**Kick-off: hand exoskeleton for teaching grasps**

Our automation team teaches a robot hand by recording how operators pick parts. Cameras lose the fingers inside the bins, so we need a light exoskeleton for the right hand that reads its movements. It only measures and does not push back. We will build about 20 a year for our own line.

**What it reads.** Eleven motions: the side swing and the curl of each finger, and three motions of the thumb, each resolved to 1 degree.

**Range**
- Fingers go from flat to a grip of 50 degrees at both knuckle and middle joint. A fist, at 70 and 80 degrees, is wanted too.
- The outer fingers fan out 20 degrees, and all four can be held together.
- The thumb moves 25 degrees each way, both across the palm and sideways.

**The hand.** Knuckles are 21 mm apart. The first finger bones are 45, 52, 50 and 38 mm long, index to little. The fingers are 17.4 mm thick beyond the middle joint and the thumb is 19 mm. The back of the hand curves to a radius of about 70 mm.

**On the wearer**
- No more than 100 g on the hand.
- No more than 0.5 N of resistance on any finger or the thumb.
- While worn, nothing stands more than 85 mm off the back of the hand, whatever the fingers do, because the bins are shallow.
- Operators pull fastenings tight with up to 40 N on the hand and 20 N on a digit.

**Life and surroundings.** 500,000 closings of the hand, indoors, at 15 to 35 °C.

**Connection.** The recorder supplies 5 V at no more than 100 mA and takes serial data. Its lead has four wires and a plug of 2.54 mm pitch.

Processes and suppliers are open. Please come back with a layout and a verdict on each point above.

# The design

**No room between the fingers**

The obvious place for an angle sensor is beside the joint it reads. With knuckles 21 mm apart and fingers 17.4 mm thick, 3.6 mm is left between two fingers. A small rotary potentiometer is 6.1 mm deep, so it cannot go there. Flexible strips along a glove would fit, but they read curl and not side swing, so half of the finger readings would need another device.

I therefore put the mechanism above the hand. A base is strapped to its back. On it, each finger has a carrier that swivels for side swing, an upright bar hinged in the carrier, and a forward bar down to a cuff just past the middle joint. The finger closes the loop. Two sensors per finger read spread and bend, and the elbow and cuff hinges run free. One bend reading thus covers knuckle and middle joint together; it cannot separate them.

**Getting over the middle joint**

The forward bar must clear the middle joint as the finger curls. Its axis has to stay 8.7 + 2.1 = 10.8 mm from the finger's axis: finger radius plus half the bar. The middle finger is the tightest. With straight bars:

- A 45 mm upright leaves 10.6 mm at 50/50 degrees, so the bar touches.
- A 55 mm upright leaves 15.9 mm there, and 11.3 mm at 60/60.
- A fist at 70/80 needs about 70 mm. The middle finger's elbow could then stand 89 mm off the hand, over the 85 mm limit.

I take 55 mm. Upright, its elbow tops out at 10 + 3 + 2.6 + 55 + 3.3 = 73.9 mm: foam and base, seat, bend axis, bar and eye. A straight bar would lose the fist, since only 4 mm remains at 70/80. The fingers' forward bars therefore bow 9 mm away from the middle joint: 4 + 9 - 10.8 leaves 2.2 mm for a joint thicker than the finger beyond it. The bow begins 8.5 mm from each eye, which keeps its leg 2 mm off the finger beside the cuff. The bars stay below 73.9 + 9 = 82.9 mm. A ten-bit step of 280 / 1024 = 0.27 degrees would be 0.27 × 55 × sin 134° / 4 = 2.7 degrees of middle-joint bend in a fist, so the processor reads the sensors at twelve bits, which makes it 0.7 degrees. From eye to eye the bars are 47, 54, 54 and 42 mm long. The cuff's eye stands 8 mm above its saddle and leans 2 mm toward the middle joint, which also lifts the bar.

**The sensor is the bearing**

At this load a separate bearing would only add mass. I use a 9 mm conductive-plastic potentiometer with a 6 mm shaft, rated for 1,000,000 cycles, and let its own bush carry the joint. In the forks and the thumb's block, a bore also steadies the shaft's far end. Each hub is reamed to a push fit and keyed by a 1.5 mm coiled pin that passes one wall of the hub and ends in the shaft. Drilling through the hub's own cross hole at assembly matches the two.

There is no motor or reducer; the hand supplies the torque. Each sensor drags up to about 8 mN m. For a finger in a 60/60 grip, bend costs 8 / (55 × sin 131°) = 0.19 N and spread at most 8 / 32 = 0.25 N, at the little finger's axis. The two act at right angles and make 0.31 N.

Printed stops end each sensed motion inside the sensor's 280 degrees. Finger bend runs from -80 to 105 degrees and spread from -32 to 25.

**Hinges that do not wobble**

The elbows and cuffs turn on 3 mm headed steel pins. Each runs in a 5 mm long eye reamed to 3.03 mm, so at nominal size it rocks 0.03 / 5, or 0.34 degrees. A pin at h11's lower limit, 2.94 mm, rocks 1.0 degree, so the pins must be selected. Its other end is bonded 4.7 mm deep in a closed dome on the neighbouring link.

**Cuffs that pass each other**

A finger cuff with its strap is 20.3 mm wide. At 21 mm pitch, that leaves 0.7 mm between straight fingers. The straps are 0.5 mm loop tape with a hook tab, so the lap sets the size.

**Reaching the thumb**

The thumb's root moves across the palm, so its chain cannot start in the finger row. A cranked arm swings on a sensor at the base's rear corner and hangs round the side of the hand. Its end block holds the thumb's spread sensor, and a fork there carries the bend sensor, a 28 mm upright and a 40 mm forward bar. A padded shoe rests on the thumb's root, and a cable tie round it makes the block follow.

The arm's hub could be held from both sides. I leave it overhung so that the wires can swing round its open end. The price is that the sensor's bush takes all the tilt.

**Wires and boards**

The finger wires enter windows in the base's front, run along a channel and leave through a tunnel to two stacked 33 × 18 mm boards. The processor reads the thumb's three signals directly and the fingers' eight through a multiplexer. Neither chip is in the model yet. At twelve bits a step is 280 / 4096 = 0.07 degrees. The dividers draw 11 × 3.3 V / 10 kΩ = 3.6 mA. A small tie anchors the host lead to the base, so a pull does not reach the solder.

**Printing twenty sets**

One set has 23 printed pieces in 13 shapes. Twenty sets a year do not justify moulds, so I print them in PLA, which is stiff and holds its shape at 35 °C. It must not be left in a hot car.

- Bars lie flat, so that layers run along their length.
- Carriers print on their flat tops.
- The base stands on its front face, and the channel has a 50 degree gable so that it needs no support.
- Hinge eyes and hub bores are reamed.

Potentiometers, pins, washers, connectors and ties are bought. Straps and pads are cut from tape and foam.

**Assembly and service**

1. Bond the fingers' spread sensors and the thumb's swing sensor into the base.
2. Build each finger chain on its carrier.
3. Fit the carriers from index to little finger. Turn each toward the little finger and pin it before the next goes on.
4. Fit the boards, which would otherwise block the drill at the index carrier.
5. Add the thumb chain, plugs, lead tie, pad and hand strap.

The two sensor plugs pull out with the boards in place. Sensors and hinge pins are bonded, so replacing one usually means a new print.

**Check against the brief**

- Eleven motions: met, with eight on the fingers and three on the thumb.
- 1 degree: met in resolution outside a fist, at 0.07 degrees a step on the sensor. The linkage makes that about 0.2 degrees of middle-joint bend in a 50/50 grip, 0.3 at 60/60 and 0.7 in a fist. There, one bit lost to noise would make it 1.4, so the converter's noise must be worked out. Accuracy is to be tested after calibration.
- Grip of 50/50: met, with 15.9 mm against 10.8 mm at the middle finger even without the bow.
- Fist at 70/80: met by calculation, with 2 mm between the middle finger and its bowed bar.
- Fan of 20 degrees: met, with 25 toward the thumb and 32 toward the little finger.
- Fingers together: met for parallel fingers, by 0.7 mm on the stated hand. The cuffs keep them from touching; whether they must touch is a question for you. Thicker fingers will rub.
- Thumb, 25 degrees each way: met, at -40 to 30 across the palm and 30 each way sideways.
- Resistance: not yet shown. On the fingers the sensors alone cost 0.31 N at 60/60. In a fist the little finger's 8 / 20 = 0.40 N of spread and 0.18 N of bend make 0.44 N. That leaves 0.06 N for the links' weight, pin friction and bending wires, still to be worked out. The thumb's bend alone costs 8 / (28 × sin 76°) = 0.29 N in mid-posture, and its total is to be tested.
- 100 g: estimated at 86 g, of which the sensors are 22 g. To be weighed.
- 85 mm height: met, at 82.9 mm at most.
- Fastening pulls: to be tested. With both legs of the strap pulling, the 4 mm hand-strap bar sees 80 × 8.6 / 8 / 6.3 = 14 MPa, and the 3 mm cuff bars also see 14 MPa. Both are stressed across their layers.
- 500,000 closings: the sensors' rating covers it. Wear of the printed eyes, and of the sensors' bushes under side load, is to be tested, as is the flexing of the wires at the moving sensors.
- 15 to 35 °C: met by PLA, which softens at about 55 °C. Creep under a tight strap is to be tested at 35 °C.
- Supply: met by estimate, at 0.1 W / 5 V = 20 mA. The lead has four wires, two of them for serial data, and a 2.54 mm plug.
- Twenty a year: met by printing. Cost is not worked out.

The weakest spot is a sideways knock on an upright bar. At its elbow, 10 N gives 10 × 50 / 9.3 = 54 MPa, close to PLA's breaking stress. This stays open: the 4 mm wide bar and its fork's slot must be widened before release. At 5 mm, the bar would see 10 × 50 / 15 = 33 MPa. The bonded bend sensor's shaft locks the bar in its fork, so I would keep a complete spare exoskeleton.

design.py (build123d, millimetres) builds the pieces and their assembly, and ends with product, the parts list, where each made piece names the folder of its shop programs. Its other words: bodies: what moves as one, the first standing still; joins: how the copies of a body hold; joints: a tree, each at 0 in the pose drawn; flexible: thin and springy; stops: copies that meet at the end of a range; cables: drawn only; order: each copy with the way it comes from, and how far; show: about six seconds of the product at work; stands: false if it is held, hung or bolted down; mounted: what a wall, door or bench holds; yearly: how many are made in a year; spec: the ratings, loads, sizes and flows of such a product; drives: what moves each axis; tools: tool points with their payload. Part 1 of 2:

FILE: design.py
"""Dexmo Alpha: a printed, passive exoskeleton that reads eleven motions of the right hand."""

import math

from build123d import *


# Sizes are in the hand's frame: x toward the wrist, y toward the little finger, z out of the back of the hand,
# zero on the face of the index finger's spread sensor.
FINGERS = ("index", "middle", "ring", "little")
RAISED, HEIGHT = 60, 57

# Sensor: 9 mm potentiometer with a knurled and slotted 6 mm shaft. Its terminals are cut short and folded flat, 1.3 clear of the frame.
# Its legs are folded across its back: flat in the base, and over its wires, as their clamp, where it rides on a link.
POT_NOSE, POT_HEEL, POT_W, POT_T, POT_SHEET = 6.5, 5.5, 9.8, 5.8, 0.3
POT_BACK = POT_T + POT_SHEET
COLLAR_D, COLLAR_H = 7.2, 0.8
SHAFT_D, SHAFT_L, SHORT_SHAFT_L, KNURLS = 6, 9.5, 7, 18
TERMINAL_PITCH, TERMINAL_W, TERMINAL_L, SOLDER_X = 2.5, 0.8, 2.9, -5.4
LEG_W, LEG_LIFT, CRIMP_X, CRIMP_W = 2, 0.85, 2.3, 1.2
STUD_D, STUD_PITCH = 1.2, 7.4  # four studs of the body show in the frame's face
POCKET_PLAY = 0.2

# Hubs are reamed over their whole length to a push fit on the shaft (6 +0/-0.1)
HUB_BORE, LEAD_IN = 6, 0.3
# An ISO 8751 coiled pin keys each hub and keeps it on its shaft. The hub's cross hole guides the drill into the shaft at assembly,
# square to the shaft's slot and this far from the sensor's face; the pin is squeezed in with pliers
CROSS_HOLE, CROSS_Z, CROSS_PAST, CROSS_SPARE = 1.5, 3.4, 1.5, 0.4  # the pin's tip past the axis, and the hole past the tip
CROSS_PIN_D, CROSS_PIN_L, CROSS_PIN_BORE = 1.58, 6, 0.9
# Turn of a shaft's slot from its link, so that the drill reaches the hole and the link stops before its sensor does
BAR_CLOCK, THUMB_BAR_CLOCK, FORK_CLOCK, ARM_CLOCK = 20, 0, -90, -10
# Each is pushed home against a thrust washer on the sensor's collar, or against the far cheek of its fork
WASHER_BORE, WASHER_D, WASHER_T, THRUST_PLAY = 6.2, 8, 0.5, 0.05
HUB_FOOT = COLLAR_H + WASHER_T + THRUST_PLAY
CHEEK_BORE, PRINTED_CHEEK_BORE = 6.1, 6.3  # steadies a shaft's far end: drilled, or printed blind

# Base
PITCH, SEAT_Z = 21, (0, 3, -1.5, -12)
BASE_FRONT, BASE_REAR = -10, 8.5
DECK = [(-21, -9.5), (-6.5, -0.5), (8, -0.5), (13, 2.5), (31, 2.5), (35, -2), (48.5, -2), (56, -12.5), (70, -12.5), (78, -20)]
ARCH_R, ARCH_Y, ARCH_Z = 70, 17, -8  # the underside and its crown
ARCH_FROM, ARCH_TO, DECK_ROUND = -10, 68, 3
WING_INNER = [(-14.5, -18), (-14.5, -26), (-21, -26)]
FAR_WING = [(78, -43), (73.5, -43), (73.5, -35)]
WING_PEAK, WING_TOE, WING_HEEL, WING_ROOT = (-10, -19, -8.3), (-10, -20, -23), (1.5, -20.3, -25), (8, -12.5, -4.3)
WING_CUT = [(-11, -23), (1.2, -25), (10.5, -9), (10.5, -30), (-11, -30)]
FAR_WING_CUT = [(-11, -42), (1.5, -44), (9, -28), (9, -46), (-11, -46)]
# Wires are laid through a slit into a channel behind the front face, and leave by a tunnel between the middle and ring sensors
CHANNEL_FRONT, CHANNEL_REAR, CHANNEL_FLOOR, CHANNEL_H, SLIT_H = -8.6, -3.2, 1.3, 2.7, 1
CHANNEL_GABLE = 1.6  # its rear wall is a 50 degree roof, which prints without support
WINDOW_W, WINDOW_TOP = 8.4, -3.4  # the soldering iron's way to a spread sensor's terminals, down to the channel's floor
TUNNEL_Y, TUNNEL_W, TUNNEL_FLOOR, TUNNEL_H, TUNNEL_FLARE = 31.6, 6.2, -7.6, 3.6, 2.2
STOP_LUGS, STOP_LUG_T, STOP_LUG_H = [(48.5, 54, -4), (70, 76, -14)], 3.5, 7  # from, to and top, where the deck falls below a carrier's heel
PAD_T, PAD_W, PAD_X, PAD_FROM, PAD_TO = 2, 15, -2, -7, 66
APRON = [(32, 22), (25, 53)]  # reach and y of the pad's rear corners: it lines the tongue and covers the screw heads

# Seat of the thumb's swing sensor
SWING_AT, SWING_YAW, SWING_ROLL = (19.5, -3.5, 0.5), 18, 20
LUG_WALL, CRADLE_ROOT = 1.8, 0.8  # the cradle's back wall is rooted this deep in the lug
CRADLE_TOP, CRADLE_LIP, STOP_POST_H, TERMINAL_ROOM = -1, 0.9, 3.4, (-3.3, 3.6, -3.2)  # in the sensor's frame
WIRE_EYE_AT, WIRE_EYE_D, WIRE_EYE_BORE = (-9.3, 1.3), 4.6, 2
LUG_ROOT = [(-13.2, -9.7), (-3, -9.7), (7.5, -6), (7.5, -0.5), (-6.5, -0.5), (-8.3, -1.6), (-12.3, -4.1)]
LUG_SECTION = [(-7.5, -9.9), (0, -9.9), (8.5, -5.5), (4.5, 5.5), (-1, 3.5), (-5.5, 1.9), (-7.5, -1)]

# Carrier
BOSS_D, BOSS_ROUND, CARRIER_TOP = 9.6, 0.7, 9.5
NECK_W, NECK_H, NECK_END = 4, 5, -11
FORK_FRONT, FORK_REAR, FORK_W, FORK_H, FORK_GAP, FORK_BEVEL = -32.5, -16.5, 12.4, 15.5, 4.6, 1.5
BEND_AT, BEND_SENSOR_Y = (-24.3, 0, 2.6), -3.4
HEEL_W, HEEL_H, HEEL_L = 2.7, 3, 4.5  # two heels meet the base's front face at the ends of the spread
EDGE = 0.9

# Bars and their hinges
BAR_W, BAR_T, BAR_EDGE, BAR_BLEND = 4, 4.2, 1.2, 2
HUB_D, EYE_D, SIDE_PLAY, RUN_PLAY = 9.2, 6.6, 0.2, 0.3
HUB_L = (BAR_W + FORK_GAP) / 2 - THRUST_PLAY
# An ISO 2341 headed pin runs in one link's reamed eye and is bonded in the other's dome, whose floor sets the end play
PIN_D, PIN_L, PIN_HEAD_D, PIN_HEAD_H = 3, 10, 5, 1
PIN_FREE, EYE_L, HEAD_PLAY = 3.03, 5, 0.1
PRINTED_SEAT, SEAT_DEPTH = 3.2, PIN_L - EYE_L - SIDE_PLAY - HEAD_PLAY  # blind holes print 0.1 to 0.2 small
DOME, THUMB_DOME = (7, 3.1), (5.8, 2.4)  # length and crown radius
BAR_STEP, THUMB_BAR_STEP, LUG_STEP = BAR_W + SIDE_PLAY, EYE_L + SIDE_PLAY, (BAR_W + EYE_L) / 2 + SIDE_PLAY
UPRIGHT_L = 55  # long enough for the elbow to stay bent, and stand off the finger, in a grip
FORWARD_L = (47, 54, 54, 42)
BOW, BOW_FROM = 9, 8.5  # a finger's forward bar bows over the middle joint, on 45 degree legs that start this far from its eyes

# Cuffs and straps
FINGER_R, THUMB_R = 8.7, 9.5  # the digits that the straps close on
SADDLE_T, SADDLE_L = 2, 11
LUG_H, LUG_FOOT, LUG_BLEND = 5, 8.4, 1.2
# A finger's lug leans toward the middle joint and rises above the thumb's height, to carry the forward bar over that joint
LUG_LEAN, LUG_RISE = 2, 3
# offset from the lug, inner radius, and angle to the strap bars; with its strap a finger's cuff is 20.3 wide, inside the pitch
FINGER_SADDLE, THUMB_SADDLE = (-2, 10.5, 42), (0, 12, 47)
CUFF_STRAP_T, HAND_STRAP_T, HOOK_T, CUFF_STRAP_W, HAND_STRAP_W, SLOT_PLAY = 0.5, 1, 0.5, 7, 8, 0.6
CUFF_BAR_D, CUFF_SLOT_ANGLE = 3, 15  # the saddle thickens to its bars; each slot reaches this far in from its bar
STRAP_FOLD, STRAP_LAP, STRAP_GAP = 45, 4, 0.05
CUFF_TAIL, HAND_TAIL = 100, 20  # the lap that carries the hook tab: degrees round the digit, and mm on past the palm's edge
HAND_STRAP_AT, HAND_BAR_D, HAND_BAR_ROOT = (-3.7, 0, -22), 4, 0.5
HAND_BARS = [(-16.8, 0.8), (75.7, -17.5)]
PALM = [((5, -2), 17.5), ((57, -16), 14.5)]  # the strap's turns under the palm

# Thumb arm and block
BLOCK_AT, BLOCK_TURN = (11.2, -41, -20.6), (72, 3, 24)  # the middle of the outer face, from the swing sensor
BLOCK_L, BLOCK_LOW, BLOCK_HIGH, BLOCK_D = 13.4, -8, 7.5, 12.5
BLOCK_SENSOR_Z, BLOCK_WALL, SKIN = -8.3, 2.7, 1
ARM_HUB_D, ARM_HUB_L, ARM_W = 10, SHORT_SHAFT_L - HUB_FOOT, 4.8
STOP_TAB_W, STOP_TAB_R, STOP_TAB_L, STOP_TAB_ANGLE = 3.2, 7.8, 3, 115  # under the hub, measured from the sensor's heel
# sections from the hub to the knee: x, y, z, lean, width, depth
ARM_ROWS = [(4.4, 0, 0, -10, ARM_W, 5.5), (4.9, -19, 3.2, -5, ARM_W, 5.5), (5.4, -24, 3, 22, 5.8, 6.4), (6.6, -29.5, -1.5, 52, 5.8, 6.8)]
ARM_FOOT_W, ARM_KNEE_Y, ARM_KNEE_D = 4, 16, 7
TIE_EYE_AT, TIE_EYE_D, TIE_EYE_BORE = (9.4, -12), 6.4, 3.2  # the tie passes through the arm's foot
ARM_EYE_AT, ARM_EYE_D, ARM_EYE_BORE, ARM_EYE_L = (5.2, -17, -1.5), 5.2, 2.4, 3  # holds the wires under the arm
# A padded shoe over the spread sensor's back bears on the thumb's root; the wires enter at its open heel
SHOE_ROOM, SHOE_FLOOR, SHOE_BEVEL, SHOE_HEEL = 3, 1.2, 0.6, POT_HEEL + POCKET_PLAY
SHOE_H, SHOE_L = SHOE_ROOM + SHOE_FLOOR, SHOE_HEEL - BLOCK_LOW
THUMB_PAD_W, THUMB_PAD_L = BLOCK_L - SHOE_BEVEL, SHOE_L - SHOE_BEVEL

# Thumb fork and bars
THUMB_BOSS_FOOT, THUMB_TOP, THUMB_NECK_END, THUMB_NECK_W = 1.1, 5.3, -9.5, 4.6
THUMB_FRONT, THUMB_REAR, THUMB_LOW, THUMB_HIGH, THUMB_H = -30, -14.5, -7.2, 6.6, 12.8
THUMB_GAP_LOW, THUMB_GAP_END, THUMB_STOP_TIP = -2.3, -17, -25.6
THUMB_BEND_AT, THUMB_SENSOR_Y = (-22, 1.7, -1.1), -1.4
THUMB_UPRIGHT_L, THUMB_FORWARD_L = 28, 40

# Boards; their own x runs across the hand, from the rear corner on the thumb's side
BOARD_AT, BOARD_TILT = (31.5, 17.7, -3.3), -12
BOARD_L, BOARD_W, BOARD_T, BOARD_GAP, BOARD_R = 33, 18, 1, 3, 0.5
BOARD_SCREWS, BOARD_HOLE = [(12.5, 7.3), (22.5, 14.2)], 3
NUT_D, NUT_H, NUT_PILOT_D, NUT_PILOT_L = 4.35, 2.5, 2.8, 1.4  # M2 solder spacer
HEADER_PITCH, HEADER_PINS, HEADER_V, HEADER_HOLE = 2.54, 12, 1.45, 1
HEADER_U = [BOARD_L / 2 + (k - (HEADER_PINS - 1) / 2) * HEADER_PITCH for k in range(HEADER_PINS)]
HOST_U, HOST_V = 6.3, [5.2 + k * HEADER_PITCH for k in range(4)]
SOCKET_PITCH, SOCKET_D, SOCKET_H, SOCKET_INSET, PLUG_OUT = 1, 4.25, 2.9, 0.8, 2  # JST SH, side entry
PLUG_GRIP, PLUG_EAR = 0.04, 0.8  # a plug is held by friction, and pulled by its ears
FINGER_WAYS, FINGER_SOCKET_V, THUMB_WAYS, THUMB_SOCKET_V = 10, 10.3, 5, 7.8  # one socket at each free end
TONGUE = [(BASE_REAR, 26.5), (29.5, 26.5), (28.5, 34), (22.5, 51), (BASE_REAR, 51)]
TONGUE_T = 3.4
SHELF, SHELF_TOP, SHELF_R = [(6, 50), (22.5, 50), (25.7, 69.5), (16, 73), (6, 67.5)], -12.5, 5  # carries on from the little finger's deck
POST_D, POST_L, POST_GRIP, POST_RAMP = 7, 6, 2.2, 50  # a ramp before each post carries it in the print
SCREW_D, SCREW_L, SCREW_CLEAR, HEAD_D, HEAD_H, HEAD_CLEAR = 2, 5, 2.4, 4, 1.6, 4.6  # ISO 7045
WIRE_D, LEAD_D = 0.8, 1.1

# Host lead, and the tie round the thumb's root
SLEEVE_AT, SLEEVE_TURN, SLEEVE_L, SLEEVE_D = (18.5, 65), -26, 12, 4  # it lies on the shelf
LEAD_LAY = LEAD_D / math.sqrt(2)  # the sleeve is shrunk on the four wires, and its adhesive fills the room between them
# A small tie through two slots in the shelf takes the lead's pull from the sleeve to the base
LEAD_TIE_AT, LEAD_TIE_W, LEAD_TIE_T, LEAD_TIE_BITE, LEAD_TIE_HEAD = 2.8, 2.4, 1, 0.04, (4.4, 4.4, 3.4)
HOST_PLUG_AT, HOST_PLUG_TURN, HOST_PLUG_ROLL, HOST_PLUG_L = (35.5, 93.5, -15), 32, -37, 14
TIE_W, TIE_HEAD, TIE_HEAD_AT = 2.4, (4.6, 4.6, 4), (9.6, 4.4, -13.5)  # from the block's outer face

# Ranges, from the straight position of each joint, but for the elbows from the folded one. With its cuff on the middle phalanx a finger curls to a fist, 70 degrees at the knuckle
# and 80 at the middle joint, clear of its bowed forward bar.
SPREAD_RANGE, SWING_RANGE = (-32, 25), (-40, 30)
BEND_RANGE, CUFF_RANGE = (-80, 105), (-53, 203)
THUMB_SPREAD_RANGE, THUMB_BEND_RANGE, THUMB_CUFF_RANGE = (-30, 30), (-40, 115), (-30, 210)
ELBOW_RANGE = ((15, 337), (14, 331), (14, 330), (13, 332), (23, 315))  # a free pin: it turns until its bar or cuff meets another piece

POSE = {"index": (16, 31, 73, 68), "middle": (3, 23, 89, 49), "ring": (-8, 7, 99, 30), "little": (-28, -10, 97, 35), "thumb": (16, 59, 76, 40)}

MIN, MID, MAX = Align.MIN, Align.CENTER, Align.MAX
UP, DOWN = (MID, MID, MIN), (MID, MID, MAX)
SEATS = [Pos(0, k * PITCH, z) for k, z in enumerate(SEAT_Z)]
SWING = Pos(SWING_AT) * Rot(0, 0, SWING_YAW)  # x along the shaft
SWING_SENSOR = SWING * Rot(SWING_ROLL, 0, 0) * Location(Plane((0, 0, 0), x_dir=(0, -1, 0), z_dir=(1, 0, 0)))
BLOCK = Pos(BLOCK_AT) * Rot(*BLOCK_TURN)
ARM_HUB = (SWING * BLOCK).inverse() * SWING_SENSOR * Pos(0, 0, HUB_FOOT)
ARM_EYE = Pos(ARM_EYE_AT) * Rot(90, 0, 0)
BLOCK_SENSOR = Pos(0, 0, BLOCK_SENSOR_Z) * Rot(0, 0, 90)
BEND_SENSOR = Pos(BEND_AT[0], BEND_SENSOR_Y, BEND_AT[2]) * Rot(-90, 0, 0)
THUMB_SENSOR = Pos(THUMB_BEND_AT[0], THUMB_SENSOR_Y, THUMB_BEND_AT[2]) * Rot(-90, 0, 0)
# each shaft in the piece that it carries, and the cross pin's tip in a shaft, with z out along the pin
CARRIER_SHAFT, FORK_SHAFT, ARM_SHAFT = Pos(), Rot(0, 0, FORK_CLOCK), ARM_HUB * Pos(0, 0, -HUB_FOOT) * Rot(0, 0, ARM_CLOCK)
BAR_SHAFT = Pos(0, BEND_SENSOR_Y, 0) * Rot(-90, 0, BAR_CLOCK)
THUMB_BAR_SHAFT = Pos(0, THUMB_SENSOR_Y - THUMB_BEND_AT[1], 0) * Rot(-90, 0, THUMB_BAR_CLOCK)
CROSS_PIN = Pos(0, -CROSS_PAST, CROSS_Z) * Rot(-90, 0, 0)
SHOE = Pos(0, BLOCK_LOW + SHOE_L / 2, -BLOCK_D)
FINGER_EYE, THUMB_EYE = Pos(LUG_LEAN, 0, LUG_RISE), Pos()  # each cuff's hinge in that cuff
HAND_STRAP = Pos(HAND_STRAP_AT)
SENSOR_BOARD = Pos(BOARD_AT) * Rot(0, 0, 90) * Rot(BOARD_TILT, 0, 0)
CONTROLLER = SENSOR_BOARD * Pos(0, 0, BOARD_T + BOARD_GAP)
FINGER_SOCKET = SENSOR_BOARD * Pos(BOARD_L - SOCKET_INSET, FINGER_SOCKET_V, BOARD_T) * Rot(0, 0, 90)
THUMB_SOCKET = SENSOR_BOARD * Pos(SOCKET_INSET, THUMB_SOCKET_V, BOARD_T) * Rot(0, 0, -90)
SLEEVE = Pos(*SLEEVE_AT, SHELF_TOP + SLEEVE_D / 2) * Rot(0, 0, SLEEVE_TURN) * Rot(-90, 0, 0)  # z along the lead, y down
LEAD_TIE = SLEEVE * Pos(0, 0, LEAD_TIE_AT)
HOST_PLUG = Pos(HOST_PLUG_AT) * Rot(0, 0, HOST_PLUG_TURN) * Rot(HOST_PLUG_ROLL, 0, 0)


def polar(radius, angle):
    return Vector(radius * math.cos(math.radians(angle)), radius * math.sin(math.radians(angle)))


def arch(y):
    """Height of the base's underside."""
    return ARCH_Z - ARCH_R + math.sqrt(ARCH_R**2 - (y - ARCH_Y) ** 2)


def swept(radius, width, first, last):
    """The room that a bar of this width takes as it turns from one direction to the other; its flanks are the stops."""
    start, end = polar(width / 2, first - 90), polar(width / 2, last + 90)
    rim = [polar(2 * radius, first + (last - first) * k / 4) for k in (1, 2, 3)]
    with BuildSketch() as room:
        Polygon(start, start + polar(2 * radius, first), *rim, end + polar(2 * radius, last), end, align=None)
        Circle(radius, mode=Mode.INTERSECT)
    return room.sketch


def pocket():
    """Outline of a sensor's seat."""
    with BuildSketch() as seat:
        with Locations((-POT_NOSE - POT_SHEET - POCKET_PLAY, 0)):
            Rectangle(POT_NOSE + POT_SHEET + POT_HEEL + 2 * POCKET_PLAY, POT_W + 2 * POCKET_PLAY, align=(MIN, MID))
    return seat.sketch


def fork_slot(limits):
    """Room in a fork for a bar and its hub; the slot's back wall stops the bar both ways."""
    with BuildSketch() as slot:
        Circle(HUB_D / 2 + RUN_PLAY)
        add(swept(2 * FORK_H, BAR_T, 180 - limits[1], 180 - limits[0]))
        # the wall clears the blend between bar and hub
        fillet(slot.vertices().filter_by(lambda v: abs(Vector(v).length - HUB_D / 2 - RUN_PLAY) < 0.01 and abs(v.Y) > 1), BAR_BLEND)
    return slot.sketch


def hub_bore(place, length, shaft):
    """A hub's bore along z of the place, with its lead-in, and the cross hole through one wall."""
    with BuildPart() as plug:
        with Locations(place):
            Cylinder(HUB_BORE / 2, length, align=UP)
            Cone(HUB_BORE / 2 + LEAD_IN, HUB_BORE / 2, LEAD_IN, align=UP)
        with Locations(shaft * CROSS_PIN * Pos(0, 0, CROSS_PAST)):
            Cylinder(CROSS_HOLE / 2, HUB_BORE, align=UP)
    return plug.part


def boss(place, diameter, length, crown):
    """A round end of a bar along z of the place, with a broken edge at its foot and a rounded crown."""
    with BuildPart() as end:
        Cylinder(diameter / 2, length, align=UP)
        fillet(end.edges().group_by(Axis.Z)[-1], crown)
        chamfer(end.edges().group_by(Axis.Z)[0], LEAD_IN)
    return place * end.part


def pin_seat(place):
    """A dome's blind hole; its lead-in also keeps the glue from the running eye."""
    with BuildPart() as plug:
        Cylinder(PRINTED_SEAT / 2, SEAT_DEPTH, align=UP)
        Cone(PRINTED_SEAT / 2 + LEAD_IN, PRINTED_SEAT / 2, LEAD_IN, align=UP)
    return place * plug.part


def across(x, side=1, start=BAR_W / 2):
    """Place on a bar's flank, with z through its width toward that side."""
    return Pos(x, -side * start, 0) * Rot(-90 * side, 0, 0)


def facet(a, b, c):
    return Plane(a, z_dir=(Vector(b) - Vector(a)).cross(Vector(c) - Vector(a)))


def wire_ways():
    """The room for the fingers' wires. It stops short of the sensors' legs and leaves the underside shut."""
    inner = ARCH_R + CHANNEL_FLOOR
    with BuildPart() as room:
        with BuildSketch(Plane.XZ.offset(-ARCH_Y)):
            with Locations((0, ARCH_Z + CHANNEL_FLOOR)):
                eaves = CHANNEL_REAR - CHANNEL_GABLE
                Polygon((BASE_FRONT, 0), (eaves, 0), (CHANNEL_REAR, CHANNEL_H / 2), (eaves, CHANNEL_H), (CHANNEL_FRONT, CHANNEL_H),
                        (CHANNEL_FRONT, SLIT_H), (BASE_FRONT, SLIT_H), align=None)
        revolve(axis=Axis((0, ARCH_Y, ARCH_Z - ARCH_R), (1, 0, 0)))
        with Locations((0, -WINDOW_W / 2, ARCH_Z - ARCH_R)):
            Box(ARCH_R, SEATS[-1].position.Y + WINDOW_W, 2 * ARCH_R, align=(MID, MIN, MIN), mode=Mode.INTERSECT)
        with Locations(*[seat * Pos(BASE_FRONT, 0, WINDOW_TOP) for seat in SEATS]):
            Box(CHANNEL_REAR - BASE_FRONT, WINDOW_W, PITCH, align=(MIN, MID, MAX))
        with Locations((0, ARCH_Y, ARCH_Z - ARCH_R)):
            Cylinder(inner, ARCH_R, rotation=(0, 90, 0), mode=Mode.SUBTRACT)
        with BuildSketch(Plane.XY.offset(TUNNEL_FLOOR)):
            near, far = TUNNEL_Y - TUNNEL_W / 2, TUNNEL_Y + TUNNEL_W / 2
            Polygon((CHANNEL_FRONT, near), (BASE_REAR, near), (BASE_REAR, far + TUNNEL_FLARE), (BASE_REAR - TUNNEL_FLARE, far), (CHANNEL_FRONT, far), align=None)
        extrude(amount=TUNNEL_H)
    return room.part


def swing_cradle():
    """Walls on five sides of the swing sensor, and the room to be cut from them and from the lug; both in the sensor's frame."""
    nose, heel, floor = -POT_NOSE - POT_SHEET - POCKET_PLAY, POT_HEEL + POCKET_PLAY, POT_W / 2 + POCKET_PLAY
    with BuildPart() as walls:
        with Locations((nose - LUG_WALL, CRADLE_TOP, -POT_BACK - LUG_WALL)):
            Box(heel - nose + 2 * LUG_WALL, floor + LUG_WALL - CRADLE_TOP, POT_BACK + LUG_WALL + STOP_POST_H, align=(MIN, MIN, MIN))
        with Locations((nose - LUG_WALL, TERMINAL_ROOM[1], -POT_BACK - LUG_WALL)):
            Box(LUG_WALL - nose, floor + LUG_WALL - TERMINAL_ROOM[1], CRADLE_ROOT, align=(MIN, MIN, MAX))
        fillet([e for e in walls.edges().filter_by(Axis.Z).group_by(Axis.Y)[-1] if e.length > CRADLE_ROOT + 1], LUG_WALL)
        with Locations((*WIRE_EYE_AT, POCKET_PLAY)):
            Cylinder(WIRE_EYE_D / 2, STOP_POST_H - POCKET_PLAY, align=UP)
    with BuildPart() as room:
        # the sensor slides in from above, and its terminals stay in the open
        with Locations((nose, floor, -POT_BACK)):
            Box(heel - nose, 2 * POT_W, POT_BACK + POCKET_PLAY, align=(MIN, MAX, MIN))
        with Locations(TERMINAL_ROOM):
            Box(POT_W, 2 * POT_W, POT_BACK + LUG_WALL + TERMINAL_ROOM[2], align=(MAX, MAX, MAX))
        with BuildSketch():
            Circle(WASHER_D / 2 + POCKET_PLAY)
            Rectangle(WASHER_D + 2 * POCKET_PLAY, POT_W, align=(MID, MAX))
            with Locations(WIRE_EYE_AT):
                Circle(WIRE_EYE_BORE / 2)
        extrude(amount=STOP_POST_H)
        # hub, arm and stop tab turn before the front wall; the two posts that remain are the swing's stops
        with BuildSketch(Plane.XY.offset(POCKET_PLAY + CRADLE_LIP)):
            Circle(ARM_HUB_D / 2 + RUN_PLAY)
            add(swept(2 * STOP_TAB_R, STOP_TAB_W, *[STOP_TAB_ANGLE + end for end in SWING_RANGE]))
            add(swept(2 * STOP_TAB_R, ARM_ROWS[0][5] + 2 * RUN_PLAY, *[ARM_ROWS[0][3] - SWING_ROLL + end for end in SWING_RANGE]))
        extrude(amount=STOP_POST_H)
    return walls.part, room.part


def make_base():
    cradle, swing_room = swing_cradle()
    with BuildPart() as lug:
        # the swing sensor's seat grows out of the bridge's rear corner
        with BuildSketch(Plane(SWING.inverse() * Location(Plane.YZ.offset(BASE_REAR - 1)))):
            Polygon(*LUG_ROOT, align=None)
        with BuildSketch(Plane.YZ.offset(-POT_BACK - LUG_WALL)) as section:
            Polygon(*LUG_SECTION, align=None)
        loft(ruled=True)
        extrude(Plane.YZ.offset(-POT_BACK - LUG_WALL) * section.sketch_local, amount=POT_BACK + LUG_WALL)
        # it is open right through to the deck behind the sensor's terminals, and ends flush with the cradle
        flush = (-POT_NOSE - POT_SHEET - POCKET_PLAY - LUG_WALL, POT_W / 2 + POCKET_PLAY + LUG_WALL, 0)
        with Locations(*[SWING.inverse() * SWING_SENSOR * Pos(corner) for corner in (TERMINAL_ROOM, flush)]):
            Box(2 * POT_W, 2 * POT_W, 2 * POT_W, align=(MAX, MAX, MAX), mode=Mode.SUBTRACT)
    with BuildPart() as tongue:
        # the tongue carries on the bridge's arch under the boards, and the pad lines both
        with BuildSketch(Plane.XY.offset(TUNNEL_FLOOR)) as plan:
            Polygon(*TONGUE, align=None)
            fillet(plan.vertices().filter_by(lambda v: v.X > BASE_REAR), POST_D / 2)
        extrude(amount=-PITCH)
        with Locations((0, ARCH_Y, ARCH_Z - ARCH_R)):
            Cylinder(ARCH_R + TONGUE_T, ARCH_R, rotation=(0, 90, 0), mode=Mode.INTERSECT)
        # posts for the boards, screwed from below
        seats = [SENSOR_BOARD * Pos(at) for at in BOARD_SCREWS]
        with Locations(*seats):
            Cylinder(POST_D / 2, POST_L, align=DOWN)
        for seat in seats:
            with BuildSketch(Plane(seat * Location(Plane.YZ))):
                toe = POST_D / 2 + POST_L * math.tan(math.radians(POST_RAMP - BOARD_TILT))
                Polygon((0, 0), (0, -POST_L), (toe, -POST_L), (POST_D / 2, 0), align=None)
            extrude(amount=POST_D / 2, both=True)
        with Locations(*seats):
            Cylinder(SCREW_CLEAR / 2, POST_GRIP, align=DOWN, mode=Mode.SUBTRACT)
            Cylinder(NUT_PILOT_D / 2 + RUN_PLAY, NUT_PILOT_L - BOARD_T + RUN_PLAY, align=DOWN, mode=Mode.SUBTRACT)
        with Locations(*[seat * Pos(0, 0, -POST_GRIP) for seat in seats]):
            Cylinder(HEAD_CLEAR / 2, POST_L, align=DOWN, mode=Mode.SUBTRACT)
        with Locations((0, ARCH_Y, ARCH_Z - ARCH_R)):
            Cylinder(ARCH_R, ARCH_R, rotation=(0, 90, 0), mode=Mode.SUBTRACT)
    with BuildPart() as shelf:
        with BuildSketch(Plane.XY.offset(SHELF_TOP)) as plan:
            Polygon(*SHELF, align=None)
            fillet(plan.vertices().filter_by(lambda v: v.X > BASE_REAR and v.Y > SLEEVE_AT[1]), SHELF_R)
        extrude(amount=-TONGUE_T)
        # a slot for the lead's tie at each side of the sleeve
        with Locations(*[LEAD_TIE * Pos(side * (SLEEVE_D + LEAD_TIE_T + SLOT_PLAY - 2 * LEAD_TIE_BITE) / 2, SLEEVE_D / 2, 0) for side in (1, -1)]):
            Box(LEAD_TIE_T + SLOT_PLAY, TONGUE_T, LEAD_TIE_W + RUN_PLAY, align=(MID, MIN, MID), mode=Mode.SUBTRACT)
    with BuildPart() as base:
        # arched bridge with a deck for each finger and a wing at each side
        with BuildSketch(Plane.YZ.offset(BASE_FRONT)) as profile:
            with BuildLine():
                Polyline((ARCH_FROM, arch(ARCH_FROM)), *WING_INNER, *DECK, *FAR_WING, (ARCH_TO, arch(ARCH_TO)))
                ThreePointArc((ARCH_TO, arch(ARCH_TO)), (ARCH_Y, ARCH_Z), (ARCH_FROM, arch(ARCH_FROM)))
            make_face()
            fillet(profile.vertices().filter_by(lambda v: (round(v.X, 1), round(v.Y, 1)) in DECK[2:]), DECK_ROUND)
        extrude(amount=BASE_REAR - BASE_FRONT)
        fillet([e for e in base.edges().group_by(Axis.X)[-1] if e.center().Y > 0 and e.center().Z > arch(min(e.center().Y, ARCH_TO)) + 4], EDGE)
        split(bisect_by=facet(WING_PEAK, WING_HEEL, WING_TOE))
        split(bisect_by=facet(WING_PEAK, WING_ROOT, WING_HEEL))
        with BuildSketch(Plane.XZ.offset(-ARCH_Y)):
            Polygon(*WING_CUT, align=None)
        extrude(amount=2 * PITCH, mode=Mode.SUBTRACT)
        with BuildSketch(Plane.XZ.offset(-ARCH_Y)):
            Polygon(*FAR_WING_CUT, align=None)
        extrude(amount=-3 * PITCH, mode=Mode.SUBTRACT)
        for feature in (SWING * lug.part, SWING_SENSOR * cradle, tongue.part, shelf.part):
            add(feature)
        add(SWING_SENSOR * swing_room, mode=Mode.SUBTRACT)
        for first, last, top in STOP_LUGS:
            with Locations((BASE_FRONT, first, top)):
                Box(STOP_LUG_T, last - first, STOP_LUG_H, align=(MIN, MIN, MAX))
        # each spread sensor stands on its legs and its four crimps, round its axis
        for seat in SEATS:
            extrude(seat * Pos(0, 0, -POT_BACK) * pocket(), amount=POT_BACK, dir=(0, 0, 1), mode=Mode.SUBTRACT)
        add(wire_ways(), mode=Mode.SUBTRACT)
        # a notch and a bar for the hand strap in each wing
        for y, z in HAND_BARS:
            with Locations(HAND_STRAP * Pos(0, y, z + HAND_BAR_D / 2 + HAND_STRAP_T + HOOK_T + RUN_PLAY)):
                Box(HAND_STRAP_W + SLOT_PLAY, 10, 12, align=DOWN, mode=Mode.SUBTRACT)
            with Locations(HAND_STRAP * Pos(0, y, z)):
                Cylinder(HAND_BAR_D / 2, HAND_STRAP_W + SLOT_PLAY + 2 * HAND_BAR_ROOT, rotation=(0, 90, 0))
    return base.part


def make_carrier():
    with BuildPart() as heels:
        # each heel is cut off where the base's front face lies at one end of the spread
        with BuildSketch(Plane.XZ):
            with Locations((FORK_REAR, CARRIER_TOP - FORK_H)):
                Polygon((-HEEL_W, 0), (HEEL_L, 0), (HEEL_L, HEEL_H), (-HEEL_W, HEEL_H + HEEL_L + HEEL_W), align=None)
        extrude(amount=FORK_W / 2, both=True)
        Box(-2 * FORK_FRONT, FORK_W - 2 * HEEL_W, 2 * FORK_H, mode=Mode.SUBTRACT)
        for end in SPREAD_RANGE:
            split(bisect_by=Plane(Rot(0, 0, -end) * Location(Plane.YZ.offset(BASE_FRONT))), keep=Keep.BOTTOM)
    with BuildPart() as carrier:
        # boss, neck and fork share one flat top
        with BuildSketch(Plane.XY.offset(CARRIER_TOP)) as plan:
            half = [(0, NECK_W / 2), (NECK_END, NECK_W / 2), (FORK_REAR, FORK_W / 2), (FORK_FRONT, FORK_W / 2)]
            Polygon(*half, *[(x, -y) for x, y in half[::-1]], align=None)
            Circle(BOSS_D / 2)
            fillet(plan.vertices().filter_by(lambda v: v.X > FORK_REAR - 1 and abs(v.Y) > 1), 2)
            fillet(plan.vertices().group_by(Axis.X)[0], EDGE + 0.2)
        extrude(amount=-FORK_H)
        fillet(carrier.edges().group_by(Axis.Z)[-1], EDGE)
        with Locations((FORK_FRONT, 0, CARRIER_TOP)):
            Box(FORK_BEVEL * math.sqrt(2), FORK_W, FORK_BEVEL * math.sqrt(2), rotation=(0, 45, 0), mode=Mode.SUBTRACT)
        with Locations((FORK_REAR, 0, CARRIER_TOP - NECK_H)):
            Box(-2 * FORK_REAR, 2 * FORK_W, FORK_H, align=(MIN, MID, MAX), mode=Mode.SUBTRACT)
        with Locations((0, 0, HUB_FOOT)):
            Cylinder(BOSS_D / 2, CARRIER_TOP - NECK_H - HUB_FOOT, align=UP)
        fillet(carrier.edges().filter_by_position(Axis.Z, HUB_FOOT - 0.01, HUB_FOOT + 0.01).filter_by(GeomType.CIRCLE), BOSS_ROUND)
        add(hub_bore(Pos(0, 0, HUB_FOOT), CARRIER_TOP - HUB_FOOT, CARRIER_SHAFT), mode=Mode.SUBTRACT)
        add(heels.part)
        # the fork's slot, the bend sensor's seat and the bearing of its shaft
        with BuildSketch(Plane(BEND_AT, x_dir=(1, 0, 0), z_dir=(0, -1, 0))):
            add(fork_slot(BEND_RANGE))
            # a 45 degree roof over the hub's room, for printing
            Rectangle(HUB_D / 2 + RUN_PLAY, HUB_D / 2 + RUN_PLAY, rotation=-135, align=(MIN, MIN))
        extrude(amount=FORK_GAP / 2, both=True, mode=Mode.SUBTRACT)
        extrude(BEND_SENSOR * pocket(), amount=POT_T, dir=(0, -1, 0), mode=Mode.SUBTRACT)
        with Locations(BEND_SENSOR):
            Cylinder(COLLAR_D / 2 + POCKET_PLAY, -BEND_SENSOR_Y, align=UP, mode=Mode.SUBTRACT)
            Cylinder(CHEEK_BORE / 2, FORK_W, align=UP, mode=Mode.SUBTRACT)
    return carrier.part


def bar_outline(length, first_d, bow):
    """A bar along -x with an eye at each end; between them it can bow toward z."""
    flanks = []
    for half in (BAR_T / 2, -BAR_T / 2):
        mitre = half * math.tan(math.radians(22.5))
        leg = [(0, half), (mitre - BOW_FROM, half), (mitre - BOW_FROM - bow, bow + half)]
        flanks.append([*leg, *[(-length - x, y) for x, y in leg[::-1]]])
    with BuildSketch() as outline:
        if bow:
            Polygon(*flanks[0], *flanks[1][::-1], align=None)
        else:
            Rectangle(length, BAR_T, align=(MAX, MID))
        Circle(first_d / 2)
        with Locations((-length, 0)):
            Circle(EYE_D / 2)
        fillet(outline.vertices().filter_by(lambda v: abs(v.Y) > 1), BAR_BLEND)
    return outline.sketch


def plain_bar(length, first_d, bow=0):
    with BuildPart() as bar:
        with BuildSketch(Plane.XZ):
            add(bar_outline(length, first_d, bow))
        extrude(amount=BAR_W / 2, both=True)
        fillet(bar.edges().group_by(Axis.Y)[0] + bar.edges().group_by(Axis.Y)[-1], BAR_EDGE)
    return bar.part


def hub_bar(length, shaft):
    """The hub reaches to the fork's far cheek."""
    with BuildPart() as bar:
        add(plain_bar(length, HUB_D))
        add(boss(across(0), HUB_D, HUB_L, 2 * LEAD_IN))
        add(hub_bore(across(0), HUB_L, shaft), mode=Mode.SUBTRACT)
    return bar.part


def make_upright_bar():
    with BuildPart() as bar:
        add(hub_bar(UPRIGHT_L, BAR_SHAFT))
        add(boss(across(-UPRIGHT_L), EYE_D, EYE_L, BAR_EDGE))
        with Locations(across(-UPRIGHT_L)):
            Cylinder(PIN_FREE / 2, EYE_L, align=UP, mode=Mode.SUBTRACT)
    return bar.part


def make_thumb_upright_bar():
    with BuildPart() as bar:
        add(hub_bar(THUMB_UPRIGHT_L, THUMB_BAR_SHAFT))
        add(boss(across(-THUMB_UPRIGHT_L), EYE_D, *THUMB_DOME))
        add(pin_seat(across(-THUMB_UPRIGHT_L)), mode=Mode.SUBTRACT)
    return bar.part


def forward_bar(length):
    ends = [across(x, -1) for x in (0, -length)]
    with BuildPart() as bar:
        add(plain_bar(length, EYE_D, BOW))
        add([boss(end, EYE_D, *DOME) for end in ends])
        add([pin_seat(end) for end in ends], mode=Mode.SUBTRACT)
    return bar.part


def make_index_forward_bar():
    return forward_bar(FORWARD_L[0])


def make_forward_bar():
    return forward_bar(FORWARD_L[1])


def make_little_forward_bar():
    return forward_bar(FORWARD_L[3])


def make_thumb_forward_bar():
    with BuildPart() as bar:
        add(plain_bar(THUMB_FORWARD_L, EYE_D))
        add([boss(across(0, -1, EYE_L - BAR_W / 2), EYE_D, EYE_L, EDGE), boss(across(-THUMB_FORWARD_L), EYE_D, *THUMB_DOME)])
        with Locations(across(0)):
            Cylinder(PIN_FREE / 2, EYE_L, align=UP, mode=Mode.SUBTRACT)
        add(pin_seat(across(-THUMB_FORWARD_L)), mode=Mode.SUBTRACT)
    return bar.part


def saddle_points(side, radius, angle):
    """The centre of a saddle's arc, and of its two strap bars."""
    centre = Vector(side, -LUG_H - SADDLE_T - radius)
    return centre, [centre + polar(radius + CUFF_BAR_D / 2, 90 + way * angle) for way in (1, -1)]


def cuff(side, radius, angle, hinge):
    (centre, bars), foot = saddle_points(side, radius, angle), -LUG_H - SADDLE_T + 0.5
    with BuildPart() as lug:
        with BuildSketch(Plane.XZ):
            eye = Vector(hinge.position.X, hinge.position.Z)
            flank = Vector(eye.Y - foot, -eye.X).normalized() * EYE_D / 2
            with Locations(eye):
                Circle(EYE_D / 2)
            Polygon(eye - flank, (-LUG_FOOT / 2, foot), (LUG_FOOT / 2, foot), eye + flank, align=None)
        extrude(amount=EYE_L / 2, both=True)
        fillet([e for e in lug.edges() if abs(e.center().Y) > 1 and e.center().Z > foot + 1], EDGE)
    with BuildPart() as piece:
        # saddle with a round end at each side; its back is one arc, tangent to both
        with BuildSketch(Plane.YZ):
            crown, end = centre + Vector(0, radius + SADDLE_T), CUFF_BAR_D / 2
            drop = crown - bars[0]
            back = crown - Vector(0, (drop.length**2 - end**2) / (2 * (drop.Y - end)))
            inner, outer = [[bar + (bar - middle).normalized() * way for bar in bars] for middle, way in ((centre, -end), (back, end))]
            with BuildLine():
                ThreePointArc(inner[0], centre + Vector(0, radius), inner[1])
                ThreePointArc(inner[1], bars[1] + Vector(end, 0), outer[1])
                ThreePointArc(outer[1], crown, outer[0])
                ThreePointArc(outer[0], bars[0] - Vector(end, 0), inner[0])
            make_face()
        extrude(amount=SADDLE_L / 2, both=True)
        # the lug is blended into it
        add(lug.part)
        fillet([e for e in piece.edges(Select.NEW) if e.center().Z > foot], LUG_BLEND)
        with Locations(hinge):
            Cylinder(PIN_FREE / 2, EYE_L, rotation=(90, 0, 0), mode=Mode.SUBTRACT)
        # a notch and a bar for the strap at each end
        with BuildSketch(Plane.YZ):
            for way in (1, -1):
                Polygon(centre, *[centre + polar(2 * radius, 90 + way * a) for a in (angle - CUFF_SLOT_ANGLE, 90)[::way]], align=None)
        extrude(amount=(CUFF_STRAP_W + SLOT_PLAY) / 2, both=True, mode=Mode.SUBTRACT)
        with Locations(*[(0, bar.X, bar.Y) for bar in bars]):
            Cylinder(CUFF_BAR_D / 2, CUFF_STRAP_W + SLOT_PLAY, rotation=(0, 90, 0))
    return piece.part


def make_finger_cuff():
    return cuff(*FINGER_SADDLE, FINGER_EYE)


def make_thumb_cuff():
    return cuff(*THUMB_SADDLE, THUMB_EYE)


def strap_run(thickness, bars, bar_d, turns, tail_angle, tail_length):
    """A strap's middle line. It is sewn round the first bar, runs round the turns and through the far slot,
    and comes back over the second bar to lie on itself, with its hook tab between.
    Gives its thickness, its start, its heading there, and its stretches as (straight length, bend angle, bend radius)."""
    fold = (bar_d + thickness) / 2 + STRAP_GAP
    centre, outside = Vector(turns[-1][0]), turns[-1][1] + thickness + HOOK_T + STRAP_GAP
    # a negative radius turns clockwise
    wheels = [(Vector(bars[0]), fold), *[(Vector(c), r) for c, r in turns], (Vector(bars[1]), -fold), (centre, -outside)]
    headings, lengths = [], []
    for (a, ra), (b, rb) in zip(wheels, wheels[1:]):
        way = b - a
        headings.append(math.degrees(math.atan2(way.Y, way.X) - math.asin((rb - ra) / way.length)))
        lengths.append(math.sqrt(way.length**2 - (rb - ra) ** 2))
    slant = (2 * fold * math.cos(math.radians(STRAP_FOLD)) - thickness - STRAP_GAP) / math.sin(math.radians(STRAP_FOLD))
    run = [(STRAP_LAP, -STRAP_FOLD, fold), (slant, 180 + STRAP_FOLD, fold)]
    run += [(length, (after - before) % math.copysign(360, r), abs(r)) for length, before, after, (_, r) in zip(lengths, headings, headings[1:], wheels[1:])]
    if tail_angle is None:  # on to the flat stretch before the last turn
        tail_angle = (headings[-1] - headings[-3] - 180) % 360
    run += [(lengths[-1], -tail_angle, outside), (tail_length, 0, 0)]
    reach = 2 * fold * math.sin(math.radians(STRAP_FOLD)) + slant * math.cos(math.radians(STRAP_FOLD)) + STRAP_LAP
    start = wheels[0][0] + polar(fold - thickness - STRAP_GAP, headings[0] - 90) + polar(reach, headings[0])
    return thickness, start, headings[0] + 180, run


def hook_run(thickness, at, heading, run):
    """The same for the hook tab, which lines the strap's last turn and its tail."""
    *before, (lead, lap, outside), tail = run
    for length, angle, radius in before:
        side = math.copysign(90, angle)
        at += polar(length, heading) + polar(radius, heading + side) + polar(radius, heading + angle - side)
        heading += angle
    step = (thickness + HOOK_T) / 2
    return HOOK_T, at + polar(lead, heading) + polar(step, heading - 90), heading, [(0, lap, outside - step), tail]


def strap(width, thickness, start, heading, run):
    with BuildPart() as piece:
        with BuildSketch(Plane.YZ):
            with BuildLine():
                for side in (thickness / 2, -thickness / 2):
                    at, way = start + polar(side, heading + 90), heading
                    for length, angle, radius in run:
                        if length:
                            at = Line(at, at + polar(length, way)) @ 1
                        if angle:
                            at = JernArc(at, polar(1, way), radius - side * math.copysign(1, angle), angle) @ 1
                            way += angle
                Line(start + polar(thickness / 2, heading + 90), start + polar(thickness / 2, heading - 90))
                Line(at, at + polar(thickness, way + 90))
            make_face()
        extrude(amount=width / 2, both=True)
    return piece.part


def cuff_strap_run(saddle, radius):
    digit = (saddle[0], -LUG_H - SADDLE_T - radius - 1.5)
    return strap_run(CUFF_STRAP_T, saddle_points(*saddle)[1], CUFF_BAR_D, [(digit, radius + CUFF_STRAP_T / 2)], CUFF_TAIL, 1)


def hand_strap_run():
    return strap_run(HAND_STRAP_T, HAND_BARS, HAND_BAR_D, PALM, None, HAND_TAIL)


def make_finger_strap():
    return strap(CUFF_STRAP_W, *cuff_strap_run(FINGER_SADDLE, FINGER_R))


def make_thumb_strap():
    return strap(CUFF_STRAP_W, *cuff_strap_run(THUMB_SADDLE, THUMB_R))


def make_hand_strap():
    return strap(HAND_STRAP_W, *hand_strap_run())


def make_finger_hook_tab():
    return strap(CUFF_STRAP_W, *hook_run(*cuff_strap_run(FINGER_SADDLE, FINGER_R)))


def make_thumb_hook_tab():
    return strap(CUFF_STRAP_W, *hook_run(*cuff_strap_run(THUMB_SADDLE, THUMB_R)))


def make_hand_hook_tab():
    return strap(HAND_STRAP_W, *hook_run(*hand_strap_run()))


def arch_angle(y):
    return math.degrees(math.acos((y - ARCH_Y) / ARCH_R))


def make_pad():
    (near_reach, near), (far_reach, far) = APRON
    with BuildPart() as pad:
        # a strip under the bridge, and an apron behind it
        for first, last, reach in ((PAD_TO, PAD_FROM, PAD_W / 2), (far, near, near_reach)):
            with BuildSketch(Plane.YZ.offset(-PAD_W / 2)):
                Circle(ARCH_R)
                Circle(ARCH_R - PAD_T, mode=Mode.SUBTRACT)
                Polygon((0, 0), polar(2 * ARCH_R, arch_angle(first)), polar(2 * ARCH_R, arch_angle(last)), align=None, mode=Mode.INTERSECT)
            extrude(amount=PAD_W / 2 + reach)
        split(bisect_by=facet((near_reach, near - ARCH_Y, 0), (near_reach, near - ARCH_Y, 1), (far_reach, far - ARCH_Y, 0)))
    return pad.part

def make_thumb_arm():
    swing = BLOCK.inverse()  # the piece's origin is the middle of the block's outer face
    with BuildPart() as arm:
        with Locations((0, BLOCK_LOW, 0)):
            Box(BLOCK_L, BLOCK_HIGH - BLOCK_LOW, BLOCK_D, align=(MID, MIN, MAX))
        # the arm's foot carries on from the block's rear wall
        with BuildSketch(Plane.YZ.offset(BLOCK_L / 2)):
            Polygon((BLOCK_HIGH, 0), (BLOCK_HIGH, -BLOCK_D), (ARM_KNEE_Y + 3, -ARM_KNEE_D), (ARM_KNEE_Y + 3, 0), align=None)
        extrude(amount=-ARM_FOOT_W)
        fillet(arm.edges().filter_by(lambda e: e.center().Z > -BLOCK_D + 0.1), EDGE)
        # cranked arm with a thickened knee
        for x, y, z, lean, width, depth in ARM_ROWS:
            with BuildSketch(Plane(swing * Pos(x, y, z) * Rot(90 + lean, 0, 0))):
                RectangleRounded(width, depth, BAR_EDGE)
        with BuildSketch(Plane(Pos((BLOCK_L - ARM_FOOT_W) / 2, ARM_KNEE_Y, -ARM_KNEE_D / 2 - 0.2) * Rot(90, 0, 0))):
            RectangleRounded(ARM_FOOT_W + 0.8, ARM_KNEE_D - 0.2, BAR_EDGE)
        loft(ruled=True)
        # hub with its stop tab; it overhangs on the sensor's shaft, and its wrist side is open for the wires
        with BuildSketch(Plane(ARM_HUB)):
            Circle(ARM_HUB_D / 2)
        extrude(amount=ARM_HUB_L)
        with Locations(ARM_HUB * Rot(0, 0, STOP_TAB_ANGLE)):
            Box(STOP_TAB_R, STOP_TAB_W, STOP_TAB_L, align=(MIN, MID, MIN))
        add(hub_bore(ARM_HUB, ARM_HUB_L, ARM_SHAFT), mode=Mode.SUBTRACT)
        # eyes for the wires and for the tie
        tie_eye = Pos((BLOCK_L - ARM_FOOT_W) / 2, *TIE_EYE_AT) * Rot(0, 90, 0)
        for place, outer, inner, length in ((swing * ARM_EYE, ARM_EYE_D, ARM_EYE_BORE, ARM_EYE_L), (tie_eye, TIE_EYE_D, TIE_EYE_BORE, ARM_FOOT_W)):
            with Locations(place):
                Cylinder(outer / 2, length)
                Cylinder(inner / 2, length, mode=Mode.SUBTRACT)
        # a window right through for the fork's boss, whose neck stops on its flanks
        with BuildSketch(Plane.XY.offset(-BLOCK_WALL)) as window:
            Rectangle(BLOCK_L, HUB_D + 2 * RUN_PLAY)
            add(swept(BLOCK_L, THUMB_NECK_W, 180 + THUMB_SPREAD_RANGE[0], 180 + THUMB_SPREAD_RANGE[1]))
        extrude(amount=BLOCK_SENSOR_Z + BLOCK_WALL, mode=Mode.SUBTRACT)
        # the spread sensor's body stops on a ledge at each end, and its frame lies between them
        extrude(BLOCK_SENSOR * Pos(0, 0, -POT_SHEET) * pocket(), amount=POT_T, dir=(0, 0, -1), mode=Mode.SUBTRACT)
        with BuildSketch(Plane.XY.offset(BLOCK_SENSOR_Z)):
            add(window.sketch_local)
            Rectangle(POT_W + 2 * POCKET_PLAY, BLOCK_L, mode=Mode.INTERSECT)
        extrude(amount=-POT_SHEET, mode=Mode.SUBTRACT)
        # in the outer wall, a thrust ring for the boss and the bearing of the shaft
        with Locations(BLOCK_SENSOR * Pos(0, 0, THUMB_TOP + THRUST_PLAY)):
            Cylinder(HUB_D / 2, RUN_PLAY, align=UP)
        with Locations((0, 0, -SKIN)):
            Cylinder(PRINTED_CHEEK_BORE / 2, BLOCK_WALL, align=DOWN, mode=Mode.SUBTRACT)
    return arm.part


def make_thumb_shoe():
    with BuildPart() as shoe:
        with BuildSketch():
            RectangleRounded(BLOCK_L, SHOE_L, EDGE)
        extrude(amount=-SHOE_H)
        chamfer(shoe.edges().group_by(Axis.Z)[0], SHOE_BEVEL)
        # the sensor's body locates it
        with Locations((0, SHOE_L / 2, 0)):
            Box(POT_W + 2 * POCKET_PLAY, SHOE_HEEL + POT_NOSE + POT_SHEET + POCKET_PLAY, SHOE_ROOM, align=(MID, MAX, MAX), mode=Mode.SUBTRACT)
    return shoe.part


def make_thumb_pad():
    with BuildPart() as pad:
        with BuildSketch():
            RectangleRounded(THUMB_PAD_W, THUMB_PAD_L, EDGE)
        extrude(amount=PAD_T)
    return pad.part


def make_thumb_fork():
    bottom = THUMB_TOP - THUMB_H
    with BuildPart() as fork:
        with BuildSketch(Plane.XY.offset(THUMB_TOP)) as plan:
            half = THUMB_NECK_W / 2
            Polygon((0, half), (THUMB_NECK_END, half), (THUMB_REAR, THUMB_HIGH), (THUMB_FRONT, THUMB_HIGH),
                    (THUMB_FRONT, THUMB_LOW), (THUMB_REAR, THUMB_LOW), (THUMB_NECK_END, -half), (0, -half), align=None)
            Circle(HUB_D / 2)
            fillet(plan.vertices().filter_by(lambda v: v.X < -1), EDGE + 0.3)
        extrude(amount=-THUMB_H)
        fillet(fork.edges().group_by(Axis.Z)[-1], EDGE)
        # the underside rises from the fork to the neck
        with BuildSketch(Plane.XZ):
            Polygon((THUMB_REAR + 1, bottom), (HUB_D, bottom), (HUB_D, THUMB_BOSS_FOOT), (THUMB_NECK_END - 1.3, THUMB_BOSS_FOOT), align=None)
        extrude(amount=FORK_W, both=True, mode=Mode.SUBTRACT)
        add(hub_bore(Pos(0, 0, THUMB_BOSS_FOOT), THUMB_TOP - THUMB_BOSS_FOOT, FORK_SHAFT), mode=Mode.SUBTRACT)
        # slot between the cheeks, with the bar's stops; the lower one ends blunt
        with BuildSketch(Plane(THUMB_BEND_AT, x_dir=(1, 0, 0), z_dir=(0, -1, 0))):
            add(fork_slot(THUMB_BEND_RANGE))
        extrude(amount=FORK_GAP / 2, both=True, mode=Mode.SUBTRACT)
        with Locations((THUMB_STOP_TIP, THUMB_BEND_AT[1], bottom)):
            Box(THUMB_STOP_TIP - THUMB_FRONT, FORK_GAP, THUMB_H, align=(MAX, MID, MIN), mode=Mode.SUBTRACT)
        with Locations((THUMB_GAP_END, THUMB_GAP_LOW, THUMB_BEND_AT[2])):
            Box(THUMB_GAP_END - THUMB_FRONT, THUMB_BEND_AT[1] + FORK_GAP / 2 - THUMB_GAP_LOW, THUMB_H, align=(MAX, MIN, MIN), mode=Mode.SUBTRACT)
        # the bend sensor's seat in the lower cheek, and the bearing of its shaft in the upper
        extrude(THUMB_SENSOR * pocket(), amount=POT_BACK, dir=(0, -1, 0), mode=Mode.SUBTRACT)
        with Locations(THUMB_SENSOR):
            Cylinder(COLLAR_D / 2 + POCKET_PLAY, 2, align=UP, mode=Mode.SUBTRACT)
            Cylinder(PRINTED_CHEEK_BORE / 2, SHORT_SHAFT_L + 0.1, align=UP, mode=Mode.SUBTRACT)
    return fork.part


def make_sensor_board():
    with BuildPart() as board:
        with BuildSketch():
            RectangleRounded(BOARD_L, BOARD_W, BOARD_R, align=(MIN, MIN))
            with Locations(*BOARD_SCREWS):
                Circle(BOARD_HOLE / 2, mode=Mode.SUBTRACT)
            with Locations(*[(u, HEADER_V) for u in HEADER_U]):
                Circle(HEADER_HOLE / 2, mode=Mode.SUBTRACT)
        extrude(amount=BOARD_T)
    return board.part


def make_controller_board():
    with BuildPart() as board:
        with BuildSketch():
            RectangleRounded(BOARD_L, BOARD_W, BOARD_R, align=(MIN, MIN))
            with Locations(*[(u, HEADER_V) for u in HEADER_U], *[(HOST_U, v) for v in HOST_V]):
                Circle(HEADER_HOLE / 2, mode=Mode.SUBTRACT)
        extrude(amount=BOARD_T)
    return board.part


# Bought parts


def make_sensor_body():
    with BuildPart() as body:
        with Locations((-POT_NOSE, 0, -POT_SHEET)):
            Box(POT_NOSE + POT_HEEL, POT_W - 2 * POT_SHEET, POT_T - POT_SHEET, align=(MIN, MID, MAX))
        with GridLocations(STUD_PITCH, STUD_PITCH, 2, 2):
            Cylinder(STUD_D / 2, POT_SHEET, align=DOWN)
        Cylinder(1.55, 3.05, align=DOWN, mode=Mode.SUBTRACT)
    return body.part


def sensor_frame(lift):
    inner = POT_W - 2 * POT_SHEET
    with BuildPart() as frame:
        Box(inner + 0.3, POT_W, POT_T - 1.3, align=DOWN)
        # four crimps
        with GridLocations(2 * CRIMP_X, POT_W - CRIMP_W, 2, 2):
            Box(CRIMP_W, CRIMP_W, POT_BACK, align=DOWN)
        # two mounting legs folded across the back, this far off it
        Box(LEG_W, POT_W, POT_BACK + lift, align=DOWN)
        with Locations((0, 0, -POT_SHEET)):
            Box(2 * POT_NOSE, inner, POT_T - POT_SHEET, align=DOWN, mode=Mode.SUBTRACT)
            Box(LEG_W, inner, POT_T - POT_SHEET + lift, align=DOWN, mode=Mode.SUBTRACT)
            Box(LEG_W, 0.2, POT_BACK + lift, align=DOWN, mode=Mode.SUBTRACT)
        with GridLocations(STUD_PITCH, STUD_PITCH, 2, 2):
            Cylinder(STUD_D / 2, POT_SHEET, align=DOWN, mode=Mode.SUBTRACT)
        Cylinder(COLLAR_D / 2, COLLAR_H, align=UP)
        Cylinder(SHAFT_D / 2 + 0.05, 3, mode=Mode.SUBTRACT)
    return frame.part


def make_sensor_frame():
    return sensor_frame(0)


def make_link_sensor_frame():
    return sensor_frame(LEG_LIFT)


def make_sensor_terminal():
    with BuildPart() as terminal:
        with Locations((-POT_NOSE - POT_SHEET, 0, -POT_BACK)):
            Box(TERMINAL_L, TERMINAL_W, POT_SHEET, align=(MIN, MID, MIN))
            Box(POT_SHEET, TERMINAL_W, 2.5, align=(MIN, MID, MIN))
    return terminal.part


def sensor_shaft(length):
    with BuildPart() as shaft:
        with Locations((0, 0, -POT_SHEET)):
            Cylinder(SHAFT_D / 2, length + POT_SHEET, align=UP)
        chamfer(shaft.edges().group_by(Axis.Z)[-1], LEAD_IN)
        Cylinder(1.5, 3, align=DOWN)
        with Locations((0, 0, 1.2)):
            with PolarLocations(SHAFT_D / 2, KNURLS, start_angle=10):
                Box(0.35, 0.35, length, rotation=(0, 0, 45), align=UP, mode=Mode.SUBTRACT)
        with Locations((0, 0, length)):
            Box(SHAFT_D - 1.2, 1, 1.5, align=DOWN, mode=Mode.SUBTRACT)
        # drilled through its hub at assembly
        with Locations(CROSS_PIN * Pos(0, 0, -CROSS_SPARE)):
            Cylinder(CROSS_HOLE / 2, SHAFT_D, align=UP, mode=Mode.SUBTRACT)
    return shaft.part


def make_sensor_shaft():
    return sensor_shaft(SHAFT_L)


def make_short_sensor_shaft():
    return sensor_shaft(SHORT_SHAFT_L)


def make_cross_pin():
    with BuildPart() as pin:
        Cylinder(CROSS_PIN_D / 2, CROSS_PIN_L, align=UP)
        chamfer(pin.edges().filter_by(GeomType.CIRCLE), LEAD_IN / 2)
        Hole(CROSS_PIN_BORE / 2)
    return pin.part


def make_thrust_washer():
    with BuildPart() as washer:
        Cylinder(WASHER_D / 2, WASHER_T, align=UP)
        Hole(WASHER_BORE / 2)
    return washer.part


def make_hinge_pin():
    with BuildPart() as pin:
        Cylinder(PIN_D / 2, PIN_L, align=UP)
        Cylinder(PIN_HEAD_D / 2, PIN_HEAD_H, align=DOWN)
        # the tip's chamfer is the lead-in to the running eye
        chamfer(pin.edges().group_by(Axis.Z)[0] + pin.edges().group_by(Axis.Z)[-1], LEAD_IN)
    return pin.part


def make_board_screw():
    with BuildPart() as screw:
        with BuildSketch(Plane.XZ):
            Polygon((0, -SCREW_L), (0.75, -SCREW_L), (SCREW_D / 2, 0.25 - SCREW_L), (SCREW_D / 2, 0), (HEAD_D / 2, 0), (HEAD_D / 2, 0.7), (1.2, HEAD_H), (0, HEAD_H), align=None)
        revolve()
        with Locations((0, 0, HEAD_H)):
            Box(2, 0.5, 1, align=DOWN, mode=Mode.SUBTRACT)
            Box(0.5, 2, 1, align=DOWN, mode=Mode.SUBTRACT)
    return screw.part


def make_board_nut():
    with BuildPart() as nut:
        Cylinder(NUT_D / 2, NUT_H, align=UP)
        Cylinder(NUT_PILOT_D / 2, NUT_PILOT_L, align=DOWN)
        Hole(SCREW_D / 2)
    return nut.part


def make_pin_header():
    with BuildPart() as header:
        with GridLocations(HEADER_PITCH, 0, HEADER_PINS, 1):
            Box(HEADER_PITCH, 2.5, BOARD_GAP, align=UP)
        with Locations((0, 0, BOARD_GAP / 2)):
            with GridLocations(HEADER_PITCH, 0, HEADER_PINS, 1):
                Cylinder(0.38, BOARD_GAP + 2 * BOARD_T + 0.6)  # the pins are trimmed after soldering
    return header.part


def socket(ways):
    """Its mouth is at y = 0 and looks along -y."""
    with BuildPart() as piece:
        Box(ways * SOCKET_PITCH + 2, SOCKET_D, SOCKET_H, align=(MID, MIN, MIN))
        with Locations((0, 0, 0.5)):
            Box(ways * SOCKET_PITCH + 0.6, 3, 1.9, align=(MID, MIN, MIN), mode=Mode.SUBTRACT)
        # key
        with Locations((-ways * SOCKET_PITCH / 2 - 0.3, 0, 0.5)):
            Box(0.5, 3, 0.5, align=(MIN, MIN, MIN))
    return piece.part
